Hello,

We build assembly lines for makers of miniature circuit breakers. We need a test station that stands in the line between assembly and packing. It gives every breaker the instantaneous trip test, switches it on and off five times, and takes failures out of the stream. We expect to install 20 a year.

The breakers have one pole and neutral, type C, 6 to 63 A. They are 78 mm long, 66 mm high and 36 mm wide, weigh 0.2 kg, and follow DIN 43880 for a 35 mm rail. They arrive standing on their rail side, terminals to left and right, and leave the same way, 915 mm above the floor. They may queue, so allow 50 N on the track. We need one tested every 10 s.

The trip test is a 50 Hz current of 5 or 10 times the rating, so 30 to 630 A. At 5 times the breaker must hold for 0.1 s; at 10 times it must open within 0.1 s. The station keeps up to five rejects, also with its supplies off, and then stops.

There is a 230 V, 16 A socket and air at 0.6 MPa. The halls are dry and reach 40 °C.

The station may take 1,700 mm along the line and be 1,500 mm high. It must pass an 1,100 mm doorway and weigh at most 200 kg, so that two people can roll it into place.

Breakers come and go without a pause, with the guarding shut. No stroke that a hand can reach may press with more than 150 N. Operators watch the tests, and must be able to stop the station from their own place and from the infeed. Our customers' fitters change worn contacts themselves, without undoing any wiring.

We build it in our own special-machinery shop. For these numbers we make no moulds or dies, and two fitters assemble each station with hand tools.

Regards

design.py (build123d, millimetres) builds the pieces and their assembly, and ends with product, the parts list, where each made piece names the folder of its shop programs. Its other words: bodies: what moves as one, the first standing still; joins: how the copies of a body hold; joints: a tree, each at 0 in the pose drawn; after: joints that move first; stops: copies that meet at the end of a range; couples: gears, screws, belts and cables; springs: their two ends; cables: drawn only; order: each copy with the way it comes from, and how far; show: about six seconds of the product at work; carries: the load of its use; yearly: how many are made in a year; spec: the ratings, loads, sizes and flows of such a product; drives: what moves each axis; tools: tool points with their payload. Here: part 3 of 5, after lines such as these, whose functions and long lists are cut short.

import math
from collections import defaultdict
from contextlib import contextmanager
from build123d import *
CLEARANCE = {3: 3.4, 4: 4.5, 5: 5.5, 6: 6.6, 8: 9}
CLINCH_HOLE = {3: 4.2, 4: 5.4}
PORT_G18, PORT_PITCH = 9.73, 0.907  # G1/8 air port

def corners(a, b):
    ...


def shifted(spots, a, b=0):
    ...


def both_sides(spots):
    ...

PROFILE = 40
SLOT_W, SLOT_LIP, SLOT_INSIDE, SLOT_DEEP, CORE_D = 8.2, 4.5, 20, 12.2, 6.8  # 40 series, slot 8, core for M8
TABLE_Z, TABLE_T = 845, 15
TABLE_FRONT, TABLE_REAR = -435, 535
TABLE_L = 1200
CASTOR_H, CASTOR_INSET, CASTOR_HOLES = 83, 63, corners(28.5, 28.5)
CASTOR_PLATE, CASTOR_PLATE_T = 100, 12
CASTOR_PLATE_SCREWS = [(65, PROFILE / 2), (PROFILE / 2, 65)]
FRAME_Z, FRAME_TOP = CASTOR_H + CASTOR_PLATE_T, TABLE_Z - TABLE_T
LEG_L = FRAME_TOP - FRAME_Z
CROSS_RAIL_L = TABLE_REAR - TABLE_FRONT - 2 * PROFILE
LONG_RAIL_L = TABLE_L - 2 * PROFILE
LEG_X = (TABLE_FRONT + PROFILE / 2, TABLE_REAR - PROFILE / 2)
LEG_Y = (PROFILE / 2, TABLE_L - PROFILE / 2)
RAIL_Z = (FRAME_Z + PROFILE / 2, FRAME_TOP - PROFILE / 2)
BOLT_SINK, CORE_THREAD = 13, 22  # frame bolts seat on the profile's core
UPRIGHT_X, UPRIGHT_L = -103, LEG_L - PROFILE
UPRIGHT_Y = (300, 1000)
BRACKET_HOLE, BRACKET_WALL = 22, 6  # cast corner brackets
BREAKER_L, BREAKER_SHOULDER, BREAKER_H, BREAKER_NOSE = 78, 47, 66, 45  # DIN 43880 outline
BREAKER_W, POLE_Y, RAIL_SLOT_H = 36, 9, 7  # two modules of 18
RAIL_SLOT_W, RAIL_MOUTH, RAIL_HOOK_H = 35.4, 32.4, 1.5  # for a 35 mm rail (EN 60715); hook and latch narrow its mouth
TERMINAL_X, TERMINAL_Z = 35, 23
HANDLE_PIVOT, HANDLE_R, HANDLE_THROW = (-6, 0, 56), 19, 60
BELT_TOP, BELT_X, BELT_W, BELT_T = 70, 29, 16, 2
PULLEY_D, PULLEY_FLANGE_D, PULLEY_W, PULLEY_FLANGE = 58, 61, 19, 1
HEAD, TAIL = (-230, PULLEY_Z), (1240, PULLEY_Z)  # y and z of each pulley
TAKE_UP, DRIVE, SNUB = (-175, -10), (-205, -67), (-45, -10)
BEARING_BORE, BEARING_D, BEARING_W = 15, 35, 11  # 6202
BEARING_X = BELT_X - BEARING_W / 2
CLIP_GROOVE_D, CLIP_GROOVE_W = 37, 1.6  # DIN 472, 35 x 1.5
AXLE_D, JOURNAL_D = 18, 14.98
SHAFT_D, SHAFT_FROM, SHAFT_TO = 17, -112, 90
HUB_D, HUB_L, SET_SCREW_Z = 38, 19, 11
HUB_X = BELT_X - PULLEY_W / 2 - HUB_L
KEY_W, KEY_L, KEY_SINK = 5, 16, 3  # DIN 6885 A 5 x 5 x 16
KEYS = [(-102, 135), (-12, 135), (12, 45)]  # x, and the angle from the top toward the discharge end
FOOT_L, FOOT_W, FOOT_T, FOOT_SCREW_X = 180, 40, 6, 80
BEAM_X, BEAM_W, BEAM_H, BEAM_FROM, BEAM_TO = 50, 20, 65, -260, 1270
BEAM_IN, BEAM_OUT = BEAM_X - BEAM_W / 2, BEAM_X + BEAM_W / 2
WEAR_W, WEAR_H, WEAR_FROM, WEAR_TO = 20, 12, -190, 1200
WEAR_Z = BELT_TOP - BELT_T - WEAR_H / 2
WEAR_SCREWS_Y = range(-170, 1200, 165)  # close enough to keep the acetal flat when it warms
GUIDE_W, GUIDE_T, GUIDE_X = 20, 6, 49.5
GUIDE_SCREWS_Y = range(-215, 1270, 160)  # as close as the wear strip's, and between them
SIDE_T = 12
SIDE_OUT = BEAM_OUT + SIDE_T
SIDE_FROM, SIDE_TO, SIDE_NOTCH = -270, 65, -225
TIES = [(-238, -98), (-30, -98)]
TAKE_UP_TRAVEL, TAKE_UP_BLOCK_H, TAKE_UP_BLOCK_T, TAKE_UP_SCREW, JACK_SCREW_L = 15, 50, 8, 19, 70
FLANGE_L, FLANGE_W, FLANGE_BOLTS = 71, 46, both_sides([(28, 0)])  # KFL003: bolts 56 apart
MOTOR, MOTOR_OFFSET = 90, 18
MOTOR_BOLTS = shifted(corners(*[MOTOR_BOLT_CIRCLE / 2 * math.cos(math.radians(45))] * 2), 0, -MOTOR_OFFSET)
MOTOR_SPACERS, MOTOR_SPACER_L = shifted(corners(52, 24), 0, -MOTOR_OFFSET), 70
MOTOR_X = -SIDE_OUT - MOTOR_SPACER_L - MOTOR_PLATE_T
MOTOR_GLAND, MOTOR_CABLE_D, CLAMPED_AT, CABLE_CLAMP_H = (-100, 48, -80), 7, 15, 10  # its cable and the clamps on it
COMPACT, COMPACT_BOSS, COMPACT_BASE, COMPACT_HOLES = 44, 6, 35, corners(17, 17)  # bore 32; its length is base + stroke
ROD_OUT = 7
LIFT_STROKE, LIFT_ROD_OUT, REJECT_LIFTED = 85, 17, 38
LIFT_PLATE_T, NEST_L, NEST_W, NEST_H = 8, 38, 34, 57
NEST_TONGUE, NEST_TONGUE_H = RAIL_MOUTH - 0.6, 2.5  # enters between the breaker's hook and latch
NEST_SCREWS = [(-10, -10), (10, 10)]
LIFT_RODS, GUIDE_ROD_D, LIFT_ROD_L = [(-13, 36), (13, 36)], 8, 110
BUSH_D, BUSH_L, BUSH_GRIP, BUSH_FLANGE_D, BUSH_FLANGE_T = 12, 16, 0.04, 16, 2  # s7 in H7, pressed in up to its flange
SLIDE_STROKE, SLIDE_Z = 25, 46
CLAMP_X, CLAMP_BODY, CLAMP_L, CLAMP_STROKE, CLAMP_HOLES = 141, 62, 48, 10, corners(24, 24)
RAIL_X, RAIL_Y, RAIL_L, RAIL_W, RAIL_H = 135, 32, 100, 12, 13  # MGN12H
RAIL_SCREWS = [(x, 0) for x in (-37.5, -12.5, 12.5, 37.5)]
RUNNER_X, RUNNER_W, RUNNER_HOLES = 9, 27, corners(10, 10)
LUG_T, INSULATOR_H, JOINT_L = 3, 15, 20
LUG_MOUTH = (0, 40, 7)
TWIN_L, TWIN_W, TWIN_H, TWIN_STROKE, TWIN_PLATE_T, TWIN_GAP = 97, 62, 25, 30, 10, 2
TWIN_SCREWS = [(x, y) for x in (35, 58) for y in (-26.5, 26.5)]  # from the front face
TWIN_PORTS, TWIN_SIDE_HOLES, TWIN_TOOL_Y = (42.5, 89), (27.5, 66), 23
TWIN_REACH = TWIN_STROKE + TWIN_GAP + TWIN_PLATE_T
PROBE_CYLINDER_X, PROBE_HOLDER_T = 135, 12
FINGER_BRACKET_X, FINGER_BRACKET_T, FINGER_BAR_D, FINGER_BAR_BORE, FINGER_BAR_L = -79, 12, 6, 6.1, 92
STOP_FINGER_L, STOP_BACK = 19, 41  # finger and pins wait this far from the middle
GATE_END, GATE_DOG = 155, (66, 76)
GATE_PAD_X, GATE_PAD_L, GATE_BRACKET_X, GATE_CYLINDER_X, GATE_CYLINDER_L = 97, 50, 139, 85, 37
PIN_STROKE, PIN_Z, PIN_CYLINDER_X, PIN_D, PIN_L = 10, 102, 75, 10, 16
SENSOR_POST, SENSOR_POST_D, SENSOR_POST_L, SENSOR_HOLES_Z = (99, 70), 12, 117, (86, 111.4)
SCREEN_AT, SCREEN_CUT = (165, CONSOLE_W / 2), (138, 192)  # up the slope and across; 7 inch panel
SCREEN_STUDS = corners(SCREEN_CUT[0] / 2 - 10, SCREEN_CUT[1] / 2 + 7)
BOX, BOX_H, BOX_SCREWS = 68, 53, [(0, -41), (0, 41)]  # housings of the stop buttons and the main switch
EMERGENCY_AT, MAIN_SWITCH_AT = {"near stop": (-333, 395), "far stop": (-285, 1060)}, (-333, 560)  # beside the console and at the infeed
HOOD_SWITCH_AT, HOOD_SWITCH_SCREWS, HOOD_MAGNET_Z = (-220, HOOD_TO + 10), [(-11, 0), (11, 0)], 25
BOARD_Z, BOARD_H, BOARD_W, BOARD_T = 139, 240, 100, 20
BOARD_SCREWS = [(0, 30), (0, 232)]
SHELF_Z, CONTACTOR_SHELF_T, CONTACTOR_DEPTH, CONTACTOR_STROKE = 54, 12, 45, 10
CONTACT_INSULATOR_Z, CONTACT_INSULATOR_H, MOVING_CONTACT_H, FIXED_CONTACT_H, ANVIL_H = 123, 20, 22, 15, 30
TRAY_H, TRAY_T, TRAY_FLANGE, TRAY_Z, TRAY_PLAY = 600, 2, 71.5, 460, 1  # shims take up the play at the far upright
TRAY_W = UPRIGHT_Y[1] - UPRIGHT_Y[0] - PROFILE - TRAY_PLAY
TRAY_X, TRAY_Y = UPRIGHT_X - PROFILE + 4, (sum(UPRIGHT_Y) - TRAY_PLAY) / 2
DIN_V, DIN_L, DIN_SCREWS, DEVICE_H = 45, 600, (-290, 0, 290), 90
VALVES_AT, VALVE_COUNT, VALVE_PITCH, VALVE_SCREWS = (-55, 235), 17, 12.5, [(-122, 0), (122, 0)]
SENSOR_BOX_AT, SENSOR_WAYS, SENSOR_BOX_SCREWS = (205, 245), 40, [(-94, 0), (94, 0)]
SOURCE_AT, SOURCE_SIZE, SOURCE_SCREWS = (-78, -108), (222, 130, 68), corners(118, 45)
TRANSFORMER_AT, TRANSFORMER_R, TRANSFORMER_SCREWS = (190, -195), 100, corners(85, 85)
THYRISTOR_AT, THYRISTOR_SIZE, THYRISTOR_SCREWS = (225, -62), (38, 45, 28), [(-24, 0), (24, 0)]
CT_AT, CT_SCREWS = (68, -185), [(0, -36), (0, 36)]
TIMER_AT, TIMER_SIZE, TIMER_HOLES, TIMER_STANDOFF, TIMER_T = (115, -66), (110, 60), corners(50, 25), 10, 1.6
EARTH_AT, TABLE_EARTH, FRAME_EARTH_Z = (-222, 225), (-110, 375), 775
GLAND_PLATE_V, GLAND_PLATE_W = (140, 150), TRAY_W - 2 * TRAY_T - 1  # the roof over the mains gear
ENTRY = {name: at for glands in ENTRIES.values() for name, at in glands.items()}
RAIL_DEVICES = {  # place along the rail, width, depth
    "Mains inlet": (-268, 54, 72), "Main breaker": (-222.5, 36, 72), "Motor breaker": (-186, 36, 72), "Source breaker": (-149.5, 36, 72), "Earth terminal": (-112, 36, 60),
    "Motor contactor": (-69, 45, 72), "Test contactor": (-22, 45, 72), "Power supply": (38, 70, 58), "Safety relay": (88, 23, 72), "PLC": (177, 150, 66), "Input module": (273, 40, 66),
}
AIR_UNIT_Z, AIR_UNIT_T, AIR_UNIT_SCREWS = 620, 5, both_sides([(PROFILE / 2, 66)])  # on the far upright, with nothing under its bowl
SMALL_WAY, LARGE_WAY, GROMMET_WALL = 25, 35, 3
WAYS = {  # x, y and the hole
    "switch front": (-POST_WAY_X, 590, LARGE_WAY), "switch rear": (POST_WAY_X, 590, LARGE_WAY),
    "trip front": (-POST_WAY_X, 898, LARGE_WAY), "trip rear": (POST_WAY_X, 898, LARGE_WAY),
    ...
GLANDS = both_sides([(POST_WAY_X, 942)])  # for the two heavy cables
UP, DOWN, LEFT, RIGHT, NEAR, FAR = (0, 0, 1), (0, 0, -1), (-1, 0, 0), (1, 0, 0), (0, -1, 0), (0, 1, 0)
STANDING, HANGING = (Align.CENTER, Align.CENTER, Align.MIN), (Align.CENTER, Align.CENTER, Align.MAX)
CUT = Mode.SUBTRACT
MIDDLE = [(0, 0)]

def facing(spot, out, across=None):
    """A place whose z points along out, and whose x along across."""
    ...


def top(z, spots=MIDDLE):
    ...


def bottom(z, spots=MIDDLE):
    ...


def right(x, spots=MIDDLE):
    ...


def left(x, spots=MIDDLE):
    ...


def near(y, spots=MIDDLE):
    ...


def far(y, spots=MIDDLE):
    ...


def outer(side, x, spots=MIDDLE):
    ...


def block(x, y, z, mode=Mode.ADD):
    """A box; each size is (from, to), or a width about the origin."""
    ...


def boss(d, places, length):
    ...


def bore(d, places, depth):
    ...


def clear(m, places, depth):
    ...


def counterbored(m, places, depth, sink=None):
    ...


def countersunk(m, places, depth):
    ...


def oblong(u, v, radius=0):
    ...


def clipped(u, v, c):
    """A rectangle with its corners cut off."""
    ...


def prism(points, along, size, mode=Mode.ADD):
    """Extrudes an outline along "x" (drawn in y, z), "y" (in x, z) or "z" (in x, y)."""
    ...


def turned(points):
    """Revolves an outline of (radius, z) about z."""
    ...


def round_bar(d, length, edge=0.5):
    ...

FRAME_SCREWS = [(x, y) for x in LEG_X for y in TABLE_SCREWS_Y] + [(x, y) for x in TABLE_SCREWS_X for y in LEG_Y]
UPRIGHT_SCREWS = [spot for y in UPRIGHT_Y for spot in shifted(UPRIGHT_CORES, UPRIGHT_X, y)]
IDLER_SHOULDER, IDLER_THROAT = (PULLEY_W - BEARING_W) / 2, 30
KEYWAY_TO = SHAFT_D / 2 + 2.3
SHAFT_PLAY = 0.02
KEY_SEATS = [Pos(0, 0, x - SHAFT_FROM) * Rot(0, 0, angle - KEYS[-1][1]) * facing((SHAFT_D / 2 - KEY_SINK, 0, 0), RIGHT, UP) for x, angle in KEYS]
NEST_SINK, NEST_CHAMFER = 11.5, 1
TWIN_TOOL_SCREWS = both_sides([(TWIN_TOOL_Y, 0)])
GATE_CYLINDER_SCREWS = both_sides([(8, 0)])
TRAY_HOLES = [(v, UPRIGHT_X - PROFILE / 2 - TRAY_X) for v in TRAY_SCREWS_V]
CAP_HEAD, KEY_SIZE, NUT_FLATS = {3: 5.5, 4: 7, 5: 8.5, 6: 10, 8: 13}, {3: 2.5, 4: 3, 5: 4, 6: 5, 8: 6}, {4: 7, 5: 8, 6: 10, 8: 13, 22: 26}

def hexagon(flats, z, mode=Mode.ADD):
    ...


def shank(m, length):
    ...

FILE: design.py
def make_nut(m, height):
    with BuildPart() as nut:
        hexagon(NUT_FLATS[m], (0, height))
        bore(m, top(height), height)
    return nut.part


def make_ring(inside, outside, length):
    """Washers, bushes and bearing rings."""
    with BuildPart() as ring:
        turned(oblong((inside / 2, outside / 2), (0, length)))
    return ring.part


def make_lift_bush():
    inside, outside, length = GUIDE_ROD_D / 2 + 0.02, (BUSH_D + BUSH_GRIP) / 2, BUSH_L - BUSH_FLANGE_T
    with BuildPart() as bush:
        turned([(inside, -BUSH_FLANGE_T), (BUSH_FLANGE_D / 2, -BUSH_FLANGE_T), (BUSH_FLANGE_D / 2, 0), (outside, 0), (outside, length), (inside, length)])
    return bush.part


def make_dowel(d, length):
    with BuildPart() as dowel:
        round_bar(d, length)
    return dowel.part


def make_slot_nut():
    half = [(3.9, 1.2), (3.9, 0), (6.75, 0), (6.75, -4), (4.35, -6.4)]
    with BuildPart() as nut:
        prism(half + [(-u, v) for u, v in half[::-1]], "x", 22)
        bore(8, top(1.2), 8)
    return nut.part


def make_clinch_nut(m, d, height):
    neck = CLINCH_HOLE[m] / 2
    with BuildPart() as nut:
        turned([(m / 2, -0.9), (neck, -0.9), (neck, 0), (d / 2, 0), (d / 2, height), (m / 2, height)])
    return nut.part


def make_circlip():
    with BuildPart() as clip:
        turned(oblong((15.2, CLIP_GROOVE_D / 2), (0, 1.5)))
        block((0, 20), 8, (0, 1.5), CUT)
    return clip.part


def make_key():
    with BuildPart() as key:
        with BuildSketch():
            SlotOverall(KEY_L, KEY_W)
        extrude(amount=KEY_W)
    return key.part


def make_spring_anchor():
    with BuildPart() as anchor:
        turned(shank(4, 9) + [(2, 10), (3.5, 10), (3.5, 12), (0, 12)])
        hexagon(7, (0, 2))
    return anchor.part


def make_grommet(hole, panel):
    r, inside = hole / 2, hole / 2 - GROMMET_WALL
    with BuildPart() as grommet:
        turned([(inside, 2), (r + 3.5, 2), (r + 3.5, 0), (r, 0), (r, -panel), (r + 0.8, -panel), (r - 1, -panel - 3), (inside, -panel - 3)])
    return grommet.part


def make_cable_gland(thread, flats, height, hole, lanes=MIDDLE):
    r, dome = thread / 2, flats / 2 - 0.5
    with BuildPart() as gland:
        turned([(0, -8), (r, -8), (r, 0), (dome, 0), (dome, height, thread / 4), (0, height)])
        for z in ((1, height / 4), (height / 4 + 1, height - 10)):  # body and dome nut
            hexagon(flats, z)
        bore(hole, top(height, lanes), height + 8)
        bore(0.7 * thread, bottom(-8), 14)
    return gland.part


def make_shim():
    with BuildPart() as shim:
        prism(oblong(25, 25, 2), "z", (0, TRAY_PLAY))
        prism(oblong((-CLEARANCE[8] / 2, 20), CLEARANCE[8], 4), "z", (0, TRAY_PLAY), CUT)
    return shim.part


def make_cable_clamp():
    with BuildPart() as clamp:
        prism(oblong((-10, CLAMPED_AT + 8), 18, 3), "z", (0, CABLE_CLAMP_H))
        prism(oblong((CLAMPED_AT - MOTOR_CABLE_D / 2, CLAMPED_AT + MOTOR_CABLE_D / 2), 2 * MOTOR_CABLE_D, 3), "y", 18, CUT)
        clear(8, top(CABLE_CLAMP_H), CABLE_CLAMP_H)
    return clamp.part


def make_standoff():
    with BuildPart() as standoff:
        hexagon(5.5, (0, TIMER_STANDOFF))
        boss(3, bottom(0), 4)
        bore(3, top(TIMER_STANDOFF), 7)
    return standoff.part


def make_corner_bracket():
    with BuildPart() as bracket:
        prism([(0, 0), (39, 0), (39, BRACKET_WALL), (BRACKET_WALL, 39), (0, 39)], "y", 36)
        block((BRACKET_WALL, 39), 29, (BRACKET_WALL, 39), CUT)
        clear(8, bottom(0, [(BRACKET_HOLE, 0)]) + left(0, [(0, BRACKET_HOLE)]), BRACKET_WALL)
    return bracket.part


# ---------------------------------------------------------------- levelling castor: z = 0 is the floor, the wheel trails to +x
CASTOR_WHEEL = [(37, 26)]


def make_castor_body():
    with BuildPart() as body:
        with Locations((-2, 0, 15)):
            Cylinder(29, 58, align=STANDING)
        fillet(body.edges().sort_by(Axis.Z)[-1], 8)
        boss(64, top(16, [(-2, 0)]), 25)
        chamfer(body.edges().filter_by(GeomType.CIRCLE).group_by(SortBy.RADIUS)[-1], 2)
        boss(61, top(56, [(-2, 0)]), 7)  # collar over the thumbwheel
        block((-40, -25), 70, (28, 31), CUT)  # slot in the skirt
        prism([(22, 16), (38, 9, 12), (52, 22, 12), (42, 62, 25), (28, 73), (22, 73)], "y", 42)
        boss(56, top(73), 4)
        prism(oblong(72, 72, 7), "z", (77, CASTOR_H))
        bore(53, near(-13, CASTOR_WHEEL), 26)
        boss(8, far(-13, CASTOR_WHEEL), 26)
        block((-40, 14), 70, (42, 54), CUT)
        boss(12, top(42, [(-8, 0)]), 12)
        countersunk(6, bottom(77, CASTOR_HOLES), 6)
    return body.part


def make_castor_wheel():
    with BuildPart() as wheel:
        boss(50, far(-12.5, CASTOR_WHEEL), 25)
        fillet(wheel.edges().filter_by(GeomType.CIRCLE), 3)
        bore(38, near(-12.5, CASTOR_WHEEL) + far(12.5, CASTOR_WHEEL), 1.5)  # the web lies back from the tread
        bore(8.1, near(-12.5, CASTOR_WHEEL), 25)
    return wheel.part


def make_castor_pad():
    with BuildPart() as pad:
        boss(56, top(0, [(-2, 0)]), 15)
        bore(53, near(-13, CASTOR_WHEEL), 26)
    return pad.part


def make_castor_thumbwheel():
    with BuildPart() as wheel:
        with BuildSketch(Plane((-8, 0, 42))):
            Circle(21.5)
            Circle(6, mode=CUT)
            with PolarLocations(22.5, 12):
                Circle(3.5, mode=CUT)
        extrude(amount=11.5)
    return wheel.part


# ---------------------------------------------------------------- conveyor drive
def make_gear_motor():
    """The output shaft runs along x through the origin, and the flange lies on x = 0."""
    axis = [(0, -MOTOR_OFFSET)]
    square = lambda c: shifted(clipped(MOTOR, MOTOR - 2, c), 0, -MOTOR_OFFSET)
    with BuildPart() as motor:
        prism(square(7), "x", (-63, 0))  # gearhead
        prism(square(7), "x", (-69, -64))  # end shield
        boss(MOTOR - 3, left(-63, axis), 108)
        prism(square(12), "x", (-211, -171))  # fan cowl
        block((-139, -70), 66, (-68, -56))  # terminal box, with the run capacitor
        block((-138, -71), 64, (-69, -68))  # the seam of its lid
        prism([(-139, -69), (-70, -69), (-70, -92), (-73, -95), (-136, -95), (-139, -92)], "y", 66)
        boss(18, left(-139, [(0, -82)]), 2)
        prism(shifted(clipped(16, 16, 4), 0, -82), "x", (-145, -141))  # blanking plug
        boss(18, far(MOTOR_GLAND[1] - 15, [MOTOR_GLAND[::2]]), 15)  # cable gland
        boss(34, right(0), 4)
        bore(15.05, right(4), 30)
        bore(6, right(0, MOTOR_BOLTS), 16)
    return motor.part


def make_gear_motor_shaft():
    with BuildPart() as shaft:
        boss(15, right(-26), 64)
        block((19, 36), KEY_W, (4.5, 9.5))  # its key
    return shaft.part


COUPLING_D, COUPLING_L, COUPLING_X, COUPLING_SCREWS = 34, 45, -137, (10, 35)


def make_coupling():
    with BuildPart() as coupling:
        round_bar(COUPLING_D, COUPLING_L, 1)
        bore(15, bottom(0), 23)
        bore(SHAFT_D, top(COUPLING_L), 22)
        block((0, 9.8), KEY_W, (0, 23), CUT)
        block((0, KEYWAY_TO), KEY_W, (23, COUPLING_L), CUT)
        for k, z in enumerate((17, 20, 25, 28)):  # slits that let it bend
            block(COUPLING_D, (-6, 17) if k % 2 else (-17, 6), (z - 0.4, z + 0.4), CUT)
        bore(6, right(COUPLING_D / 2, [(0, z) for z in COUPLING_SCREWS]), 11)
    return coupling.part


def make_flange_bearing_housing():
    bolt, waist = FLANGE_BOLTS[1][0], FLANGE_W / 2
    ear = FLANGE_L / 2 - bolt
    slant = math.asin((waist - ear) / bolt)
    x, y = waist / math.sin(slant), waist / math.cos(slant)
    with BuildPart() as housing:
        prism([(-x, 0, ear), (0, -y, waist), (x, 0, ear), (0, y, waist)], "z", (0, 7))
        boss(42, top(0), 13)
        bore(26.1, top(13), 13)
        clear(6, top(7, FLANGE_BOLTS), 7)
    return housing.part


def make_flange_bearing_insert():
    with BuildPart() as insert:
        turned(oblong((SHAFT_D / 2, 13), (0.5, 18.5)))
        bore(4, right(13, [(0, 15.8)]), 6)
    return insert.part


BELT_PATH = [(TAIL, 1), (HEAD, 1), (TAKE_UP, -1), (DRIVE, 1), (SNUB, -1)]  # -1: the pulley runs on the belt's back


def belt_face(offset):
    """The loop that lies offset outside the belt's middle."""
    wheels = [(Vector(*at), turn * (PULLEY_D + BELT_T) / 2 + offset) for at, turn in BELT_PATH]
    runs = []
    for (a, ra), (b, rb) in zip(wheels, wheels[1:] + wheels[:1]):
        angle = math.atan2((b - a).Y, (b - a).X) - math.asin((rb - ra) / (b - a).length)
        out = Vector(math.sin(angle), -math.cos(angle))
        runs.append((a + out * ra, b + out * rb))
    with BuildSketch() as loop:
        with BuildLine():
            for (start, end), (following, _) in zip(runs, runs[1:] + runs[:1]):
                Line(start, end)
                TangentArc(end, following, tangent=end - start)
        make_face()
    return Plane.YZ * loop.sketch


def make_belt():
    with BuildPart() as belt:
        extrude(belt_face(BELT_T / 2), amount=BELT_W / 2, both=True)
        extrude(belt_face(-BELT_T / 2), amount=BELT_W, both=True, mode=CUT)
    return belt.part


# ---------------------------------------------------------------- air cylinders: the front face lies on z = 0, the rod comes out along z, the ports face +x
def compact_ports(stroke):
    return (21, 42) if stroke == SLIDE_STROKE else (9, COMPACT_BASE + stroke - 8)


def compact_barrel(d, side, length, holes, rod_d, grooves):
    prism(oblong(side, side, 3), "z", (-length, 0))
    for u, width, depth in grooves:
        for edge in (-1, 1):
            block((u - width / 2, u + width / 2), (edge * (side / 2 - depth), edge * side / 2), (-length, 0), CUT)
        block((-side / 2, depth - side / 2), (u - width / 2, u + width / 2), (-length, 0), CUT)
    bore(d, top(-12), length - 20)
    bore(rod_d + 0.1, top(0), 12)
    bore(d + 1, top(0), 1)  # the front cover lies behind a circlip


def piston_rod(d, rod_d, length, stroke, out, m):
    turned([(0, 8 - length), (d / 2 - 0.05, 8 - length), (d / 2 - 0.05, -12 - stroke), (rod_d / 2, -12 - stroke), (rod_d / 2, out), (0, out)])
    bore(m, top(out), 14)


def compact_body(stroke):
    length = COMPACT_BASE + stroke
    block((0, COMPACT / 2 + COMPACT_BOSS), 16, (-length, 0))
    compact_barrel(32, COMPACT, length, COMPACT_HOLES, 12, [(-8, 4.2, 4), (8, 4.2, 4), (0, 3, 3), (-13, 2, 1), (13, 2, 1)])
    for edge, z in ((-1, -24), (1, 4 - length)):  # reed switches in the grooves
        block((5.9, 10.1), (edge * 18, edge * 21.5), (z, z + 20))
    bore(5.2, top(0, COMPACT_HOLES), length)
    bore(6, top(0, COMPACT_HOLES), 14)
    bore(9, bottom(-length, COMPACT_HOLES), 5.5)
    bore(PORT_G18, right(COMPACT / 2 + COMPACT_BOSS, [(0, -z) for z in compact_ports(stroke)]), 7.5)


def make_compact_body(stroke):
    with BuildPart() as body:
        compact_body(stroke)
    return body.part


def make_contactor_body():
    with BuildPart() as body:
        compact_body(CONTACTOR_STROKE)
        block((4, 12), (COMPACT / 2 - 2, COMPACT / 2 + 4), (-23, 0))  # the upper reed switch stands proud
        bore(9, top(0, COMPACT_HOLES), 5.5)
    return body.part


def make_compact_rod(stroke, out):
    with BuildPart() as rod:
        piston_rod(32, 12, COMPACT_BASE + stroke, stroke, out, 8)
    return rod.part


CONTACTOR_ROD_OUT = CONTACT_INSULATOR_Z - SHELF_Z - CONTACTOR_SHELF_T - COMPACT_BASE - CONTACTOR_STROKE


def make_contactor_rod():
    with BuildPart() as rod:
        piston_rod(32, 12, COMPACT_BASE + CONTACTOR_STROKE, CONTACTOR_STROKE, ROD_OUT, 8)
        boss(8, top(-ROD_OUT), ROD_OUT + CONTACTOR_ROD_OUT + 16)
        hexagon(13, (ROD_OUT, CONTACTOR_ROD_OUT))
    return rod.part


CLAMP_PORTS = (11, 39)

def make_clamp_body():
    with BuildPart() as body:
        compact_barrel(50, CLAMP_BODY, CLAMP_L, CLAMP_HOLES, 20, [(-12, 4.2, 4), (12, 4.2, 4)])
        for y in (-12, 12):
            block((CLAMP_BODY / 2 - 4, CLAMP_BODY / 2), (y - 2.5, y + 2.5), (-CLAMP_L, 0), CUT)
            block((0.5 - CLAMP_BODY / 2, 4 - CLAMP_BODY / 2), (y - 2.1, y + 2.1), (y - 34, y - 14))  # reed switch
        bore(6.6, top(0, CLAMP_HOLES), CLAMP_L)
        bore(11, bottom(-CLAMP_L, CLAMP_HOLES), 7.5)
        bore(PORT_G18, right(CLAMP_BODY / 2, [(0, -z) for z in CLAMP_PORTS]), 5.5)
    return body.part


def make_clamp_rod():
    with BuildPart() as rod:
        piston_rod(50, 20, CLAMP_L, CLAMP_STROKE, ROD_OUT, 10)
    return rod.part


TWIN_RODS = both_sides([(12, 0)])


def make_twin_body():
    with BuildPart() as body:
        prism(clipped(TWIN_W, TWIN_H, 1), "z", (-TWIN_L, 0))
        bore(10.1, top(0, TWIN_RODS), 46)
        bore(20, top(-46, TWIN_RODS), 45)
        for side, face in ((-1, near), (1, far)):
            bore(7.5, face(side * TWIN_H / 2, [(y, -x) for x, y in TWIN_SCREWS]), 4.5)
            bore(5, outer(side, TWIN_W / 2, [(0, -z) for z in TWIN_PORTS]), 5)
            bore(8, outer(side, TWIN_W / 2, [(0, -z) for z in TWIN_PORTS]), 0.5)
            bore(4, outer(side, TWIN_W / 2, both_sides([(5, -z) for z in TWIN_SIDE_HOLES])), 5)
        clear(4, near(-TWIN_H / 2, [(y, -x) for x, y in TWIN_SCREWS]), TWIN_H)
    return body.part


def make_twin_rods():
    with BuildPart() as rods:
        block(TWIN_W - 2, TWIN_H - 2, (TWIN_GAP, TWIN_GAP + TWIN_PLATE_T))
        boss(10, bottom(TWIN_GAP, TWIN_RODS), 80)
        boss(19.9, top(-91, TWIN_RODS), 15)
        bore(4, bottom(TWIN_GAP, TWIN_TOOL_SCREWS), TWIN_PLATE_T)
    return rods.part


FORK_PORTS, FORK_ROD_OUT, FORK_JOINT_L = (13, 108), 21, 38


def make_round_body():
    with BuildPart() as body:
        turned([(0, -130), (7.5, -130), (7.5, -118), (15, -118), (15, -98), (13.5, -98), (13.5, -22), (15, -22), (15, 0), (11, 0), (11, 10), (0, 10)])
        for band, switch in ((-31, (-51, -23)), (-96, (-96, -70))):  # reed switches, strapped on
            boss(31, top(band), 7)
            block((12, 21), 8, switch)
        bore(25, top(-45), 45)
        bore(10.1, top(10), 55)
        for z in FORK_PORTS:
            bore(15, right(15, [(0, -z)]), 2)
            bore(PORT_G18, right(13, [(0, -z)]), 6)
    return body.part


def make_round_rod():
    with BuildPart() as rod:
        turned([(0, -90), (12.45, -90), (12.45, -75), (5, -75), (5, FORK_ROD_OUT), (4, FORK_ROD_OUT), (4, FORK_ROD_OUT + 12), (0, FORK_ROD_OUT + 12)])
    return rod.part


PEN_PORTS, PEN_ROD_OUT = (8, 86), -FINGER_BRACKET_X + FINGER_BRACKET_T / 2 - STOP_BACK - STOP_FINGER_L


def make_pen_body():
    with BuildPart() as body:
        boss(17, bottom(0), 92)
        for z in ((-15, 0), (-92, -81)):
            prism(clipped(18, 18, 2), "z", z)
        boss(10, top(0), FINGER_BRACKET_T)
        bore(16, top(-30), 30)
        bore(5.1, top(FINGER_BRACKET_T), 45)
        bore(5, right(9, [(0, -z) for z in PEN_PORTS]), 4.5)
    return body.part


def make_pen_rod():
    with BuildPart() as rod:
        boss(15.9, top(-60), 15)
        boss(5, top(-45), 45 + PEN_ROD_OUT + 10)
    return rod.part


GATE_PORTS = (8, 29)


def make_gate_body():
    with BuildPart() as body:
        prism(clipped(24, 14, 1.5), "z", (-GATE_CYLINDER_L, 0))
        bore(10, top(-10), 18)
        bore(4.1, top(0), 10)
        bore(3, bottom(-GATE_CYLINDER_L, GATE_CYLINDER_SCREWS), 5)
        bore(5, right(12, [(0, -z) for z in GATE_PORTS]), 4.5)
    return body.part


def make_gate_rod():
    with BuildPart() as rod:
        boss(9.9, top(-28), 8)
        boss(4, top(-20), 20 + GATE_CYLINDER_X - GATE_DOG[0] - 1)
    return rod.part


PIN_PORTS, PIN_ROD_OUT = (7, 53), PIN_CYLINDER_X - STOP_BACK - PIN_L


def make_pin_body():
    with BuildPart() as body:
        boss(21, bottom(0), 60)
        for z in ((-14, 0), (-60, -47)):
            prism(clipped(24, 24, 7), "z", z)
        boss(16, top(0), 14)
        bore(16, top(-20), 22)
        bore(6.1, top(14), 35)
        bore(5, right(12, [(0, -z) for z in PIN_PORTS]), 4.5)
    return body.part


def make_pin_rod():
    with BuildPart() as rod:
        turned([(0, -42), (7.95, -42), (7.95, -30), (3, -30), (3, PIN_ROD_OUT), (2.5, PIN_ROD_OUT), (2.5, PIN_ROD_OUT + 10), (0, PIN_ROD_OUT + 10)])
    return rod.part


def make_floating_joint(d, length, stud):
    """A socket at z = 0 and a stud at the other end, both M8."""
    with BuildPart() as joint:
        round_bar(d, length - 5, 1)
        hexagon(13, (length - 5, length))
        boss(8, top(length), stud)
        bore(8, bottom(0), 13.5)
    return joint.part


THROTTLE_OUTLET, ELBOW_OUTLET = (17, 0, 11), (13, 0, 8)


def make_throttle():
    with BuildPart() as throttle:
        turned([(0, -5), (PORT_G18 / 2, -5), (PORT_G18 / 2, 0), (7, 0), (7, 17), (2.5, 17), (2.5, 23), (5, 23), (5, 28), (0, 28)])
        boss(10, right(0, [(0, THROTTLE_OUTLET[2])]), THROTTLE_OUTLET[0])
        bore(4, [facing(THROTTLE_OUTLET, RIGHT)], 9)
    return throttle.part


def make_elbow():
    with BuildPart() as elbow:
        turned([(0, -4), (2.5, -4), (2.5, 0), (4.6, 0), (4.6, 13), (2, 13), (2, 17), (0, 17)])
        boss(8, right(0, [(0, ELBOW_OUTLET[2])]), ELBOW_OUTLET[0])
        bore(4, [facing(ELBOW_OUTLET, RIGHT)], 8)
    return elbow.part


def make_buffer():
    with BuildPart() as buffer:
        round_bar(10, 8, 1)
        boss(4, bottom(0), 10)
    return buffer.part


# ---------------------------------------------------------------- ball rail MGN12H
def rail_section(play):
    w = RAIL_W / 2 + play
    half = [(w, -play), (w, 3.6), (w - 1, 4.6), (w - 1, 5.4), (w, 6.4), (w, 8 + play)]
    return half + [(-u, v) for u, v in half[::-1]]


def make_ball_rail():
    with BuildPart() as rail:
        prism(rail_section(0), "x", RAIL_L)
        bore(3.5, top(8, RAIL_SCREWS), 8)
        bore(6, top(8, RAIL_SCREWS), 4.5)
    return rail.part


def make_runner():
    with BuildPart() as runner:
        block(32.4, RUNNER_W, (3, RAIL_H))
        block(45.4, 26, (3, RAIL_H - 0.5))
        prism(rail_section(0.05), "x", 46, CUT)
        bore(3, top(RAIL_H, RUNNER_HOLES), 3.5)
    return runner.part


# ---------------------------------------------------------------- test circuit and sensors
def make_cable_lug():
    with BuildPart() as lug:
        prism(oblong(18, (-9, 20), 4), "z", (0, LUG_T))
        boss(14, far(16, [(0, LUG_MOUTH[2] + 0.2)]), 24)
        bore(12, [facing(LUG_MOUTH, FAR)], 18)
        bore(8.4, top(LUG_T), LUG_T)
    return lug.part


def make_stud_insulator():
    with BuildPart() as insulator:
        prism(clipped(19, 19, 5.5), "z", (0, INSULATOR_H))
        boss(8, bottom(0), LUG_T + 11)
        boss(10, top(INSULATOR_H), 11)
    return insulator.part


PROBE_L = PROBE_CYLINDER_X - TWIN_REACH - PROBE_HOLDER_T - TERMINAL_X
PROBE_SOCKET_L, PROBE_PLUG_L = 20, 11


def make_probe_socket():
    with BuildPart() as socket_part:  # keeps the lead when the probe is pulled out
        boss(4, bottom(0), 8)
        hexagon(7, (0, 5))
        boss(6, top(5), PROBE_SOCKET_L - 5)
        bore(3.5, top(PROBE_SOCKET_L), PROBE_PLUG_L + 1)
    return socket_part.part


def make_spring_probe():
    with BuildPart() as probe:  # its plunger gives 5; drawn rigid at its working length
        boss(3.4, top(PROBE_SOCKET_L - PROBE_PLUG_L), PROBE_PLUG_L)
        boss(6, top(PROBE_SOCKET_L), PROBE_L - 10 - PROBE_SOCKET_L)
        boss(3, top(PROBE_L - 10), 10)
    return probe.part


EYE_L = 42


def make_part_sensor():
    with BuildPart() as eye:
        boss(5, top(0), EYE_L - 5)
        boss(7, top(EYE_L - 5), 5)
    return eye.part


def make_light_barrier():
    pitch = SENSOR_HOLES_Z[1] - SENSOR_HOLES_Z[0]
    with BuildPart() as sensor:
        prism([(-3, -3), (11, -3), (18, 5), (18, pitch), (15, pitch + 3), (-3, pitch + 3)], "y", 11)
        bore(3, near(-5.5, [(0, 0), (0, pitch)]), 11)
    return sensor.part


def make_hood_switch():
    with BuildPart() as switch:
        prism(oblong(36, 18, 2), "z", (0, 13))
        counterbored(4, top(13, HOOD_SWITCH_SCREWS), 13, 2)
    return switch.part


def make_switch_box():
    with BuildPart() as box:
        prism(oblong(BOX, BOX, 6), "z", (0, BOX_H))
        prism(oblong(20, 94, 4), "z", (0, 4))
        clear(4, top(4, BOX_SCREWS), 4)
    return box.part


def make_emergency_button():
    with BuildPart() as button:
        turned([(0, BOX_H), (14, BOX_H), (14, 68), (20, 70), (20, 81, 6), (0, 83)])
    return button.part


def make_main_switch_knob():
    with BuildPart() as knob:
        boss(46, top(BOX_H), 8)
        prism(oblong(12, 46, 4), "z", (BOX_H, BOX_H + 24))
        bore(8, right(6, [(14, BOX_H + 16)]), 12)  # for a padlock
    return knob.part


def make_touch_panel():
    with BuildPart() as panel:
        prism(oblong(SCREEN_CUT[0] + 8, SCREEN_CUT[1] + 24, 4), "z", (0, 3))
        boss(4, bottom(0, SCREEN_STUDS), 8)
        block(88, 156, (2.5, 3), CUT)
        block(SCREEN_CUT[0] - 0.6, SCREEN_CUT[1] - 0.6, (-30, 0))
    return panel.part


def make_push_button():
    with BuildPart() as button:
        turned([(0, -32), (9, -32), (9, -16), (11, -16), (11, 0), (12.5, 0), (11.5, 2), (9, 2), (9, 1.5), (0, 1.5)])
    return button.part


# ---------------------------------------------------------------- switchgear: z = 0 is the tray's face
def make_din_rail():
    half = [(13.5, 0), (13.5, 6.5), (17.5, 6.5), (17.5, 7.5), (12.5, 7.5), (12.5, 1)]  # EN 60715, 35 x 7.5
    with BuildPart() as rail:
        prism(half + [(-u, v) for u, v in half[::-1]], "x", DIN_L)
        clear(4, top(1, [(u, 0) for u in DIN_SCREWS]), 1)
    return rail.part


def rail_device(name):
    _, width, depth = RAIL_DEVICES[name]
    latch = [(16, 7.5), (16, 20), (17.55, 20), (17.55, 6.45), (17, 6.45), (17.55, 3), (19, 3), (19, 20), (20.5, 20), (20.5, 3)]  # hooks under the rail's flange
    half = latch + [(DEVICE_H / 2, 3), (DEVICE_H / 2, depth - 18), (22.5, depth - 18), (22.5, depth)]
    count = int(width // 9)
    prism(half + [(-u, v) for u, v in half[::-1]], "x", width)
    bore(5, top(depth - 18, [(9 * (k - (count - 1) / 2), v) for k in range(count) for v in (-36, 36)]), 5)  # terminal screws
    return depth


def make_rail_device(name):
    with BuildPart() as device:
        rail_device(name)
    return device.part


def make_mains_inlet():
    with BuildPart() as inlet:
        depth = rail_device("Mains inlet")
        prism(oblong(32.5, 24.5, 3), "z", (depth - 19, depth), CUT)  # IEC 60320 C20
        for u, v in ((-6.5, -4), (6.5, -4), (0, 4)):
            block((u - 2.5, u + 2.5), (v - 1, v + 1), (depth - 19, depth - 3))
    return inlet.part


def ears(width, height, holes, m=4):
    prism(oblong(width, height, 3), "z", (0, 4))
    clear(m, top(4, holes), 4)


VALVE_OUTLETS = [facing(((k - VALVE_COUNT // 2) * VALVE_PITCH, 40, z), FAR) for k in range(VALVE_COUNT) for z in (12, 24)]


def make_valve_terminal():
    with BuildPart() as terminal:
        ears(258, 40, VALVE_SCREWS)
        block(230, 80, (0, 32))
        with Locations((0, 0, 32)):
            with GridLocations(VALVE_PITCH, 1, VALVE_COUNT, 1):
                Box(VALVE_PITCH - 1.5, 74, 26, align=STANDING)
        bore(4, VALVE_OUTLETS, 10)
    return terminal.part


def make_air_unit():
    with BuildPart() as unit:
        prism(oblong(76, (-18, 78), 3), "z", (0, AIR_UNIT_T))
        clear(8, top(AIR_UNIT_T, AIR_UNIT_SCREWS), AIR_UNIT_T)
        block(76, 36, (0, 54))  # shut-off and dump valve, regulator
        boss(36, near(-18, [(18, 30)]), 60)  # filter bowl
        boss(10, near(-78, [(18, 30)]), 12)  # its drain
        boss(28, far(18, [(18, 30), (-20, 30)]), 34)
        boss(40, top(54, [(18, 0)]), 16)  # gauge
        boss(12, top(54, [(-22, 0)]), 22)  # plug for the shop's air hose
        bore(7.2, top(76, [(-22, 0)]), 22)
    return unit.part


SENSOR_SOCKETS = [facing((8 * k - 2 * SENSOR_WAYS + 4, 25, z), FAR) for k in range(SENSOR_WAYS // 2) for z in (12, 24)]


def make_sensor_box():
    with BuildPart() as box:
        ears(4 * SENSOR_WAYS + 40, 30, SENSOR_BOX_SCREWS)
        block(4 * SENSOR_WAYS + 14, 50, (0, 34))
        bore(3, SENSOR_SOCKETS, 8)
    return box.part


def make_sine_source():
    length, width, depth = SOURCE_SIZE
    with BuildPart() as source:
        ears(length + 28, width, SOURCE_SCREWS)
        block(length, width, (0, depth))
        with Locations((0, 0, depth)):
            with GridLocations(10, 1, 20, 1):
                Box(6, width, 14, align=HANGING, mode=CUT)  # cooling fins
    return source.part


def make_transformer():
    with BuildPart() as transformer:
        ears(196, 196, TRANSFORMER_SCREWS, 6)
        turned([(30, 4), (TRANSFORMER_R, 4), (TRANSFORMER_R, 72, 15), (30, 72, 12)])
    return transformer.part


def make_thyristor():
    with BuildPart() as thyristor:
        ears(60, 45, THYRISTOR_SCREWS)
        block(*THYRISTOR_SIZE[:2], (0, THYRISTOR_SIZE[2]))
    return thyristor.part


def make_current_transformer():
    with BuildPart() as ct:
        ears(30, 86, CT_SCREWS)
        prism(clipped(60, (0, 70), 4), "x", 30)
        bore(24, right(15, [(0, 38)]), 30)
    return ct.part


# ---------------------------------------------------------------- the workpiece
def make_breaker():
    end, nose, (x, _, z) = BREAKER_L / 2, BREAKER_NOSE / 2, HANDLE_PIVOT
    half = [(RAIL_SLOT_W / 2, RAIL_SLOT_H), (RAIL_SLOT_W / 2, RAIL_HOOK_H), (RAIL_MOUTH / 2, RAIL_HOOK_H), (RAIL_MOUTH / 2, 0),
            (end, 0), (end, BREAKER_SHOULDER, 2), (nose, BREAKER_SHOULDER), (nose, BREAKER_H, 4)]
    with BuildPart() as breaker:
        prism(half + [(-p[0], *p[1:]) for p in half[::-1]], "y", BREAKER_W)
        for side in (-1, 1):
            for y in (-POLE_Y, POLE_Y):
                block((side * TERMINAL_X, side * end), (y - 4.5, y + 4.5), (TERMINAL_Z - 4.5, TERMINAL_Z + 4.5), CUT)
        bore(7, top(BREAKER_SHOULDER, corners(31, POLE_Y)), 8)  # terminal screws
        bore(4, near(-BREAKER_W / 2, both_sides([(29, 5), (26, 42)])), BREAKER_W)  # rivets
        bore(16.4, near(-7.2, [(x, z)]), 14.4)
        prism([(x - 3.6, z), (x + 3.6, z), (x + 9.4, BREAKER_H), (x - 9.4, BREAKER_H)], "y", 14.4, CUT)
        boss(3, far(-7.2, [(x, z)]), 14.4)
    return breaker.part


def make_breaker_handle():
    with BuildPart() as handle:
        boss(16, far(-7), 14)
        block(6, 14, (0, HANDLE_R - 3))
        boss(6, far(-7, [(0, HANDLE_R - 3)]), 14)
        bore(3.1, near(-7), 14)
    return handle.part


# ================================================================ the record of what goes where, and when
PLACES, BODIES = defaultdict(list), defaultdict(list, frame=[])
ORDER, JOINS, JOINTS, DRIVES, STOPS, COUPLES, SPRINGS, CABLES, TOOLS = ([] for _ in range(9))
BENCHES, SCREWS = [ORDER], {}
FLOOR, TABLE = Location(), Pos(0, 0, TABLE_Z)
HEX, CAP, FLAT, BUTTON, GRUB = ("Hex screw", "ISO4017"), ("Cap screw", "ISO4762"), ("Flat screw", "ISO10642"), ("Button screw", "ISO7380"), ("Set screw", "ISO4026")
SIDES = {-1: "front", 1: "rear"}
# MPa. A hand can pass the hood's mouths and windows, so lifts, slides, probes, fork and closer are regulated to under 150 N; the clamps' and the contactor's strokes are shut in
PRESSURE, SMALL_BORE_PRESSURE, LARGE_BORE_PRESSURE = 0.5, 0.2, 0.15


def spot(at, point=(0, 0, 0)):
    return [round(v, 3) for v in (at * Pos(*point)).position]


def heading(at, way=UP):
    return [round(v, 6) for v in (at * Pos(*way)).position - at.position]


def half_turn(side):
    return Rot(0, 0, 0 if side > 0 else 180)


def place(piece, at, body="frame"):
    PLACES[piece].append(at)
    BODIES[body].append(f"{piece}-{len(PLACES[piece])}")
    return BODIES[body][-1]


def step(copies, way, travel=80):
    BENCHES[-1].append({"put": copies, "from": list(way), "travel": travel} if BENCHES[-1] else {"put": copies})
    return copies


def fit(piece, at, way=UP, body="frame", travel=80):
    """One copy, which comes from way in its own coordinates."""
    return step([place(piece, at, body)], heading(at, way), travel)[0]


def screws(kind, m, length, frame, mouths, body="frame", beyond=12):
    """Those that move, or hold a cylinder or the drive, go into metal with medium thread locker."""
    piece = f"{kind[0]} M{m}x{length}"
    SCREWS[piece] = {"bought": f"{kind[1]} M{m}x{length}"}
    return step([place(piece, frame * at, body) for at in mouths], heading(frame * mouths[0]), length + beyond)


@contextmanager
def bench(name, way=UP, travel=200):
    """What is fitted inside is built aside, and then comes from way as one."""
    BENCHES.append([])
    yield
    steps = BENCHES.pop()
    first = not BENCHES[-1]
    BENCHES[-1] += [{"group": name, "steps": steps}, {"put": ["@" + name]} if first else {"put": ["@" + name], "from": list(way), "travel": travel}]


def joint(name, kind, at, limits=None, on="frame", way=UP, **more):
    JOINTS.append({"name": name, "type": kind, "on": on, "moves": name, "at": spot(at), "axis": heading(at, way), **({"range": limits} if limits else {}), **more})


def cylinder(name, piece, at, d, travel, speed, out=0, on="frame", way=DOWN, pistons=1, pressure=PRESSURE):
    """An air cylinder of bore d and the axis that it drives, drawn with its rod out by so much."""
    parts = step([place(piece + " cylinder", at, on), place(piece + " piston", at * Pos(0, 0, out), name)], heading(at, way))
    force = round(pistons * pressure * math.pi * d * d / 4)
    joint(name, "slide", at, [-out, travel - out], on)
    DRIVES.append({"joint": name, "by": parts, "rated": round(0.75 * force), "peak": force, "speed": speed})
    return parts


# ---------------------------------------------------------------- hoses and cables
def to(x=None, y=None, z=None):
    return x, y, z


def cable(d, finish, start, moves, body="frame", riding=0):
    """Runs from start through moves, with round corners; the start and the first riding corners go with body."""
    path = [Vector(*start)]
    for move in moves:
        following = Vector(*[old if new is None else new for old, new in zip(path[-1], move)])
        if len(path) > 1 and (following - path[-1]).length < 3 * d:
            path.pop()
        path.append(following)
    runs = [b - a for a, b in zip(path, path[1:])]
    marks = [(body, path[0], runs[0])]
    for k, (corner, before, after) in enumerate(zip(path[1:], runs, runs[1:])):
        r = min(4 * d, before.length * (0.48 if k else 0.9), after.length * (0.48 if k < len(runs) - 2 else 0.9))
        on = body if k < riding else "frame"
        marks += [(on, corner - before.normalized() * r, before), (on, corner + after.normalized() * r, after)]
    marks.append(("frame", path[-1], runs[-1]))
    CABLES.append({"d": d, "finish": finish, "through": [[on, [round(v, 2) for v in at], [round(v, 3) for v in way.normalized()]] for on, at, way in marks]})


def lanes(x, y, hole):
    """Places side by side in a grommet."""
    across, along = ((0,), (0, -5, 5)) if hole == SMALL_WAY else ((-7.5, -2.5, 2.5, 7.5), (-5, 0, 5))
    return [(x + u, y + v) for v in along for u in across]


FREE_LANES = {name: lanes(*way) for name, way in WAYS.items()}
TRAY = facing((TRAY_X, TRAY_Y, TRAY_Z), RIGHT)
FREE_OUTLETS = [TRAY * Pos(*VALVES_AT) * at for at in VALVE_OUTLETS]
FREE_SOCKETS = [TRAY * Pos(*SENSOR_BOX_AT) * at for at in SENSOR_SOCKETS]
HOSE, LEAD, WIRE, HEAVY = (4, "#cfe3ee plastic"), (3, "grey plastic"), (3, "black plastic"), (11, "black rubber")
EARTH = (3, "green plastic")


def below(way, end):
    """Down through a way in the table, along under it, and down to end."""
    x, y, z = spot(end)
    level = FRAME_TOP - 22 - 4.5 * (len(CABLES) % 4)
    if way is None:
        return [to(z=level), to(y=y), to(x=x), to(z=z)]
    u, v = FREE_LANES[way].pop(0)
    past_upright = [to(x=-165)] if way == "exit front" else []
    return [to(x=u), to(y=v), to(z=level), *past_upright, to(y=y), to(x=x), to(z=z)]


def pipe(at, fitting, face, ports, outlet, routes, way, body="frame", riding=0):
    """A meter-out valve in each port of a cylinder, with its outlet turned that way, and its hose to the valve terminal."""
    valve = [FREE_OUTLETS.pop(0), FREE_OUTLETS.pop(0)]
    for z, route, end in zip(ports, routes, valve):
        port = facing(spot(at, (face, 0, -z)), heading(at, RIGHT), outlet)
        fit(fitting, port, body=body, travel=6)
        cable(*HOSE, spot(port, THROTTLE_OUTLET if fitting == "Throttle" else ELBOW_OUTLET), route + below(way, end), body, riding)


def socket(way):
    """Leads from the rear take the far sockets, and so pass beyond the trip lift."""
    return FREE_SOCKETS.pop(-1 if way and WAYS[way][0] > 0 else 0)


def signal(start, route, way, body="frame", riding=0):
    cable(*LEAD, start, route + below(way, socket(way)), body, riding)


def reed_switches(start, route, way, *carried):
    """The twin lead of a cylinder's two switches, which takes two sockets."""
    signal(start, route, way, *carried)
    socket(way)


TERMINAL_V, STRIPPED_V = DIN_V + DEVICE_H / 2, GLAND_PLATE_V[0] - 8  # the tops of the rail's devices; where a cable's sheath ends


def gland(name, v, lane=(0, 0)):
    """The point at height v on the line of one of the tray's glands."""
    u, out = ENTRY[name]
    return spot(TRAY, (u + lane[0], v, out - lane[1]))


def entering(name, v=TERMINAL_V, lane=(0, 0)):
    """From under the table, down through a gland to height v."""
    x, y, z = gland(name, v, lane)
    return [to(y=y), to(x=x), to(z=z)]


# ================================================================ assembly, in order
CASTOR_PLATES = [Pos(x, y, CASTOR_H) * Rot(0, 0, 90 * k) for k, (x, y) in enumerate([(TABLE_FRONT, 0), (TABLE_REAR, 0), (TABLE_REAR, TABLE_L), (TABLE_FRONT, TABLE_L)])]
RAIL_ENDS = [(PROFILE, FAR), (TABLE_L - PROFILE, NEAR)]
BRACKETS = ([facing((x, y, z), up, along) for x in LEG_X for y, along in RAIL_ENDS for z, up in ((FRAME_Z + PROFILE, UP), (FRAME_TOP - PROFILE, DOWN))]
            + [facing((UPRIGHT_X + side * PROFILE, y, RAIL_Z[0]), (side, 0, 0), along) for side in SIDES for y, along in RAIL_ENDS])
BOARD = Pos(UPRIGHT_X - PROFILE - BOARD_T, UPRIGHT_Y[0], BOARD_Z) * Rot(0, 0, 180)
TRAY_MOUTHS = [right(TRAY_T - TRAY_W / 2, TRAY_HOLES), left(TRAY_W / 2 - TRAY_T, TRAY_HOLES)]
CABLE_CLAMP = facing((MOTOR_X + MOTOR_GLAND[0] - CLAMPED_AT, LEG_Y[0], FRAME_TOP - PROFILE), DOWN)
AIR_UNIT = facing((UPRIGHT_X, UPRIGHT_Y[1] + PROFILE / 2, AIR_UNIT_Z), FAR, LEFT)
FRAME_EARTH = facing((UPRIGHT_X + PROFILE / 2, UPRIGHT_Y[0] + PROFILE / 2, FRAME_EARTH_Z), FAR)
SLOT_NUTS = ([at * mouth for at in BRACKETS for mouth in top(0, [(BRACKET_HOLE, 0)]) + right(0, [(0, BRACKET_HOLE)])]
             + [at * mouth for at in CASTOR_PLATES for mouth in bottom(CASTOR_PLATE_T, CASTOR_PLATE_SCREWS)] + top(FRAME_TOP, FRAME_SCREWS) + [CABLE_CLAMP, FRAME_EARTH]
             + [BOARD * mouth for mouth in right(-BOARD_T, BOARD_SCREWS)] + [AIR_UNIT * mouth for mouth in top(0, AIR_UNIT_SCREWS)]
             + [TRAY * mouth * Pos(0, 0, -TRAY_T - shim) for row, shim in zip(TRAY_MOUTHS, (0, TRAY_PLAY)) for mouth in row])


def member(piece, at, length, way, cells=1):
    """A profile, with its slot nuts slid in from the end."""
    inside = [(spot(at.inverse() * mouth, (0, 0, -SLOT_LIP)), mouth) for mouth in SLOT_NUTS]
    nuts = [(z, mouth) for (x, y, z), mouth in inside if abs(x) < cells * PROFILE / 2 and abs(y) < PROFILE / 2 and 0 < z < length]
    with bench(f"{piece.lower()} {len(PLACES[piece]) + 1}", way, 60):
        fit(piece, at)
        for z, mouth in sorted(nuts, key=lambda nut: nut[0]):
            fit("Slot nut", facing(spot(mouth, (0, 0, -SLOT_LIP)), heading(mouth), heading(at)), RIGHT, travel=length - z + 20)


def end_frame(y, way):
    with bench(f"end frame at {y:g}", way, 60):
        member("Leg", Pos(LEG_X[0], y, FRAME_Z) * half_turn(-1), LEG_L, LEFT)
        for z in RAIL_Z:
            member("Cross rail", facing((TABLE_FRONT + PROFILE, y, z), RIGHT), CROSS_RAIL_L, RIGHT)
        member("Leg", Pos(LEG_X[1], y, FRAME_Z), LEG_L, RIGHT)
        screws(CAP, 8, 45, FLOOR, left(TABLE_FRONT + BOLT_SINK, [(y, z) for z in RAIL_Z]))
        screws(CAP, 8, 45, FLOOR, right(TABLE_REAR - BOLT_SINK, [(y, z) for z in RAIL_Z]))


def build_frame():
    end_frame(LEG_Y[0], NEAR)
    for x in LEG_X:
        for z in RAIL_Z:
            member("Long rail", facing((x, PROFILE, z), FAR), LONG_RAIL_L, FAR)
    member("Sill", facing((UPRIGHT_X, PROFILE, RAIL_Z[0]), FAR), LONG_RAIL_L, FAR, 2)
    end_frame(LEG_Y[1], FAR)
    for at in BRACKETS:
        fit("Corner bracket", at, (0.7, 0, 0.7), travel=40)
        screws(CAP, 8, 16, at, top(BRACKET_WALL, [(BRACKET_HOLE, 0)]), beyond=40)
        screws(CAP, 8, 16, at, right(BRACKET_WALL, [(0, BRACKET_HOLE)]), beyond=40)
    for y in UPRIGHT_Y:
        member("Upright", Pos(UPRIGHT_X, y, FRAME_Z + PROFILE), UPRIGHT_L, UP, 2)
    screws(CAP, 8, 45, FLOOR, bottom(FRAME_Z + BOLT_SINK, UPRIGHT_SCREWS))
    for at in CASTOR_PLATES:
        fit("Castor plate", at, DOWN, travel=30)
        screws(FLAT, 8, 22, at, bottom(0, CASTOR_PLATE_SCREWS))
        x, y, _ = spot(at, (CASTOR_INSET, CASTOR_INSET, 0))
        castor = Pos(x, y, 0) * half_turn(-x)
        step([place("Castor " + part, castor) for part in ("body", "wheel", "pad", "thumbwheel")], DOWN, 30)
        screws(FLAT, 6, 16, castor, bottom(77, CASTOR_HOLES))
    table = fit("Table", TABLE)
    screws(FLAT, 8, 25, TABLE, top(0, FRAME_SCREWS))
    screws(FLAT, 8, 35, TABLE, top(0, UPRIGHT_SCREWS))
    for x, y, d in WAYS.values():
        JOINS.append([fit("Small grommet" if d == SMALL_WAY else "Large grommet", TABLE * Pos(x, y)), table, "snap"])
    for at in top(0, GLANDS):
        fit("Cable gland", TABLE * at)
    fit("Cable gland", TABLE * bottom(-TABLE_T, [MAIN_SWITCH_AT])[0])
    return table


def build_lift(table, name, y, payload, out=0):
    station = TABLE * Pos(0, y)
    for at in top(-TABLE_T, LIFT_RODS):
        JOINS.append([fit("Lift bush", station * at, DOWN, travel=30), table, "press"])
    barrel = station * facing((0, 0, -TABLE_T), UP, LEFT)
    cylinder(name, "Lift", barrel, 32, LIFT_STROKE, 150, out, pressure=LARGE_BORE_PRESSURE)
    screws(FLAT, 6, 25, station, top(0, COMPACT_HOLES))
    pipe(barrel, "Throttle", COMPACT / 2 + COMPACT_BOSS, compact_ports(LIFT_STROKE), FAR, [[to(y=y + 60)], [to(y=y + 50)]], None)
    reed_switches(spot(barrel, (8, -21.5, -14)), [to(x=0, y=y + 36), to(y=y + 70), to(x=-50)], None)
    plate = barrel * Pos(0, 0, LIFT_ROD_OUT + out) * Rot(0, 0, 180)
    with bench(name + " plate", travel=130):
        fit("Lift plate", plate, body=name)
        for at in bottom(0, LIFT_RODS):
            fit("Lift rod", plate * at, body=name)
        screws(CAP, 4, 12, plate, top(LIFT_PLATE_T - 4.5, LIFT_RODS), name)
    screws(FLAT, 8, 20, plate, top(LIFT_PLATE_T), name)
    nest = plate * Pos(0, 0, LIFT_PLATE_T)
    TOOLS.append({"on": fit("Nest", nest, body=name), "at": spot(nest, (0, 0, NEST_H)), "payload_kg": payload})
    screws(CAP, 4, 55, nest, top(NEST_H + NEST_TONGUE_H - NEST_SINK, NEST_SCREWS), name)


def along_axle(side, at, x):
    return TABLE * facing((side * x, *at), (side, 0, 0))


def idler(role, at, turn, side):
    """A pulley with its bearing and circlip, slid onto its axle from the outside."""
    name, seat = f"{SIDES[side]} {role} pulley", along_axle(side, at, BEARING_X)
    with bench(name, (side, 0, 0), 70):
        pulley = fit("Idler pulley" if turn > 0 else "Snub pulley", seat * Pos(0, 0, -IDLER_SHOULDER), body=name)
        rings = step([place("Bearing outer ring", seat, name), place("Bearing inner ring", seat)], (side, 0, 0), 30)
        JOINS.extend([[rings[0], pulley, "press"], [fit("Circlip", seat * Pos(0, 0, BEARING_W), body=name, travel=10), pulley, "snap"]])
    joint(name, "hinge", TABLE * Pos(side * BELT_X, *at), way=RIGHT)
    number = 1 + (side > 0)
    COUPLES.append({"follows": name, "drive": "conveyor", "between": [pulley, f"Drive pulley-{number}"], "belt": f"Belt-{number}", "crossed": turn < 0})


def keyed(x, angle, side=1):
    """A place on the drive shaft, its x toward the key."""
    return TABLE * facing((x, *DRIVE), (side, 0, 0), (0, -math.sin(math.radians(angle)), math.cos(math.radians(angle))))


def build_beam(side):
    word, inward = SIDES[side].capitalize(), (-side, 0, 0)
    with bench(f"{SIDES[side]} beam", (side, 0, 0), 60):
        fit(f"{word} beam", TABLE * Pos(side * BEAM_X, 0))
        strip = TABLE * Pos(side * (BEAM_IN - WEAR_W / 2), 0, WEAR_Z) * Rot(0, 0 if side > 0 else 180, 0)
        fit("Wear strip", strip, LEFT)
        screws(FLAT, 4, 30, strip, left(-WEAR_W / 2, [(y, 0) for y in WEAR_SCREWS_Y]))
        guide = TABLE * Pos(side * GUIDE_X, 0, FOOT_T + BEAM_H)
        fit(f"{word} guide strip", guide)
        screws(FLAT, 4, 16, guide, top(GUIDE_T, [(0, y) for y in GUIDE_SCREWS_Y]))
        for role, at in (("head", HEAD), ("tail", TAIL)):
            with bench(f"{SIDES[side]} {role} stud", inward, 60):
                fit("Pulley stud", along_axle(side, at, BEARING_X))
                idler(role, at, 1, side)
                fit("Stud sleeve", along_axle(side, at, BEARING_X + BEARING_W))
        fit("Large washer", along_axle(side, TAIL, BEAM_OUT))
        screws(CAP, 8, 16, TABLE, outer(side, BEAM_OUT + 2, [TAIL]))

def build_drive_head():
    """Side plates, axles and drive shaft, built up from the front plate; the head then slides onto the beams from below."""
    with bench("drive head", DOWN, 120):
        fit("Front side plate", TABLE * Pos(SIDE_T / 2 - SIDE_OUT, 0))
        for at in shifted(MOTOR_SPACERS, *DRIVE):
            fit("Motor spacer", along_axle(-1, at, SIDE_OUT))
        screws(FLAT, 6, 25, TABLE, right(-BEAM_OUT, shifted(MOTOR_SPACERS, *DRIVE)))
        for at in TIES:
            fit("Tie spacer", along_axle(1, at, -BEAM_OUT))
        for role, at in (("take-up", TAKE_UP), ("snub", SNUB)):
            with bench(f"{role} axle", RIGHT, 150):
                fit("Idler axle", along_axle(1, at, 0))
                for side in SIDES:
                    idler(role, at, -1, side)
                    fit("Axle sleeve", along_axle(side, at, BEARING_X + BEARING_W))
        shaft = keyed(SHAFT_FROM, KEYS[-1][1])
        with bench("drive shaft", RIGHT, 200):
            fit("Drive shaft", shaft, body="conveyor")
            for side, seat, (_, angle) in zip(SIDES, KEY_SEATS[1:], KEYS[1:]):
                fit("Key", shaft * seat, body="conveyor", travel=10)
                hub = keyed(side * HUB_X, angle, side)
                fit("Drive pulley", hub, body="conveyor", travel=130)
                screws(GRUB, 6, 10, hub, right(SHAFT_D / 2 - KEY_SINK + KEY_W + 10, [(0, SET_SCREW_Z)]), "conveyor")
                screws(GRUB, 6, 10, hub, far((SHAFT_D - SHAFT_PLAY) / 2 + 10, [(0, SET_SCREW_Z)]), "conveyor")
        fit("Rear side plate", TABLE * Pos(SIDE_OUT - SIDE_T / 2, 0), RIGHT)
        for side in SIDES:
            screws(FLAT, 6, 25, TABLE, outer(side, SIDE_OUT, TIES))
            flange = along_axle(side, DRIVE, SIDE_OUT)
            insert = TABLE * facing((side * SIDE_OUT, *DRIVE), (side, 0, 0), UP)
            step([place("Flange bearing housing", flange), place("Flange bearing insert", insert, "conveyor")], (side, 0, 0))
            screws(CAP, 6, 16, flange, top(7, FLANGE_BOLTS))
            screws(GRUB, 4, 4, insert, right((SHAFT_D - SHAFT_PLAY) / 2 + 4, [(0, 15.8)]), "conveyor")
            take_up = TABLE * facing((side * (SIDE_OUT - SIDE_T / 2), SIDE_NOTCH, TAKE_UP[1]), NEAR)
            fit("Take-up block", take_up)
            screws(CAP, 5, 20, take_up, top(TAKE_UP_BLOCK_T, [(0, -TAKE_UP_SCREW), (0, TAKE_UP_SCREW)]))
            fit("Lock nut", take_up * Pos(0, 0, TAKE_UP_BLOCK_T))
            screws(HEX, 6, JACK_SCREW_L, take_up, top(JACK_SCREW_L + JOURNAL_D / 2 + SIDE_NOTCH - TAKE_UP[0]))
        fit("Key", shaft * KEY_SEATS[0], body="conveyor", travel=10)
